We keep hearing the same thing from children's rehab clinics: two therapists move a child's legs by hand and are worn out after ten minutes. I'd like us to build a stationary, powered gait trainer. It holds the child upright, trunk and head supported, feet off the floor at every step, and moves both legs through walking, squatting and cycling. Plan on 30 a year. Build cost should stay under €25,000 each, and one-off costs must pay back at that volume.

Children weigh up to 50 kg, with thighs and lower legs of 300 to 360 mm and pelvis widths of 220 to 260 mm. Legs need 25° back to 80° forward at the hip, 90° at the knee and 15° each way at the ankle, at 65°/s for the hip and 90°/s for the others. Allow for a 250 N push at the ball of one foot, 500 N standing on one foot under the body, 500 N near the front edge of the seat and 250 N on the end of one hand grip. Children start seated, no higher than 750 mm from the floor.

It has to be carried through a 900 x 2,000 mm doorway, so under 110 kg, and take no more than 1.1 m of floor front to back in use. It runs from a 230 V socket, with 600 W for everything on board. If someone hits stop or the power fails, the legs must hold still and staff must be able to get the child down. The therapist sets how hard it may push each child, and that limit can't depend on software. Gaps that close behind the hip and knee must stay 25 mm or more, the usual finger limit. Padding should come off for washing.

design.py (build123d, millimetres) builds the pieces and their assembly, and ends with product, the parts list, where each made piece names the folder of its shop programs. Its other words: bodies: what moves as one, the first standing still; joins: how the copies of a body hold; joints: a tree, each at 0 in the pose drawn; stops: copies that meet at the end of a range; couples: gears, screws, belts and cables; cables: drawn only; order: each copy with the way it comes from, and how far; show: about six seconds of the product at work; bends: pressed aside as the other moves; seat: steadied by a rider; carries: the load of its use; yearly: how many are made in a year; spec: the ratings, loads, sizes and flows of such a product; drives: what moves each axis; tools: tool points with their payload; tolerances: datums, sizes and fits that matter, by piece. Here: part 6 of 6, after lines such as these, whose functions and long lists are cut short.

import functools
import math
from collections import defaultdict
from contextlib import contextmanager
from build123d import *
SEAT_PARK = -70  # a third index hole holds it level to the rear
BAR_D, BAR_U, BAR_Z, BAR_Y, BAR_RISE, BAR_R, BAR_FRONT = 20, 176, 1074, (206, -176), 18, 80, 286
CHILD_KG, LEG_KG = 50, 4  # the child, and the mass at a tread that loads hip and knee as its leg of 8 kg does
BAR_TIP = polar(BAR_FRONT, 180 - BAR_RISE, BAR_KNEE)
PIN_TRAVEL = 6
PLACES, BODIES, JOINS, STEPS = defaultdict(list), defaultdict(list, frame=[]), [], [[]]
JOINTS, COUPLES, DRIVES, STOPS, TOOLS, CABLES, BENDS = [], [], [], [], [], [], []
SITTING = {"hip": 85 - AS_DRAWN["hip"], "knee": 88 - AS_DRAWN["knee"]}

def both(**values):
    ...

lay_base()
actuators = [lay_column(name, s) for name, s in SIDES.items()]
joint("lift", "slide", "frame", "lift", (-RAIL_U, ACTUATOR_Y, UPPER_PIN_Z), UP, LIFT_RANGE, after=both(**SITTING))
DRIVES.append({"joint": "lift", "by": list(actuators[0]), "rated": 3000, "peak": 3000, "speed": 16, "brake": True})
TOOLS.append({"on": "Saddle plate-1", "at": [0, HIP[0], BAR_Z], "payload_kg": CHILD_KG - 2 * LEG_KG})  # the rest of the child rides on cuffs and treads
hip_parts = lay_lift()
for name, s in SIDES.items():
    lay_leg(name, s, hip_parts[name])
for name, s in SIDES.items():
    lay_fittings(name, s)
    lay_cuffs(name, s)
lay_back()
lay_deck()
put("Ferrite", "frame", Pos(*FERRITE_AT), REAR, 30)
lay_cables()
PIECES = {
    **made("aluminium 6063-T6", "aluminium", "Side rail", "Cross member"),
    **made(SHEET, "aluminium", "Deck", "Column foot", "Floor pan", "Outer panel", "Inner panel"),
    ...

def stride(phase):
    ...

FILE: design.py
# Dowelled pieces are screwed together dry, and the holes of one are drilled and reamed through those of the other; they are marked, and stay a set
DOWELLED = [*[[f"{side} {plate}", "Output hub"] for side in ("Left", "Right") for plate in ("hip inner fork", "knee inner fork", "inner foot plate")],
            *[["Hip plate", piece] for piece in ("Drive lid", "Hip housing", "Guide block")], *[["Drive lid", piece] for piece in ("Hip housing", "Link housing")]]

product = {
    "name": "Gait trainer for children",
    "yearly": 30,
    "pieces": PIECES,
    "bodies": dict(BODIES),
    "joins": JOINS,
    "joints": JOINTS,
    "stops": STOPS,
    "couples": COUPLES,
    "bends": BENDS,
    "drives": DRIVES,
    "tools": TOOLS,
    "cables": CABLES,
    "tolerances": {"together": DOWELLED},
    "order": STEPS[0],
    "show": [{"move": {"lift": -200, **both(**SITTING, **{"ankle": -10, "seat pin": PIN_TRAVEL})}, "seconds": 1.5}, {"move": {"lift": 0, "seat": SEAT_PARK, **stride(0)}, "seconds": 1.8},
             *[{"move": {**stride(k), **both(**{"seat pin": 0})}, "seconds": 0.85} for k in range(1, 5)], {"move": both(hip=0, knee=0, ankle=0), "seconds": 0.7}],
    "carries": [{"on": ["Tread-1", "Tread-2"], "newtons": 10 * CHILD_KG}, {"on": ["Back plate-1"], "newtons": 10 * CHILD_KG}, {"on": ["Saddle plate-1"], "newtons": 10 * CHILD_KG}],
    "spec": {"grams": 100000, "volts": 230, "watts": 600,
             "loads": [{"on": "Handlebar-1", "newtons": 5 * CHILD_KG, "way": [0, 0, -1], "at": [-BAR_U, *BAR_TIP]}, {"on": "Tread-1", "newtons": 10 * CHILD_KG, "way": [0, 0, -1], "at": TOOLS[0]["at"]},
                       {"joint": "seat", "newton_metres": 150}]},
}
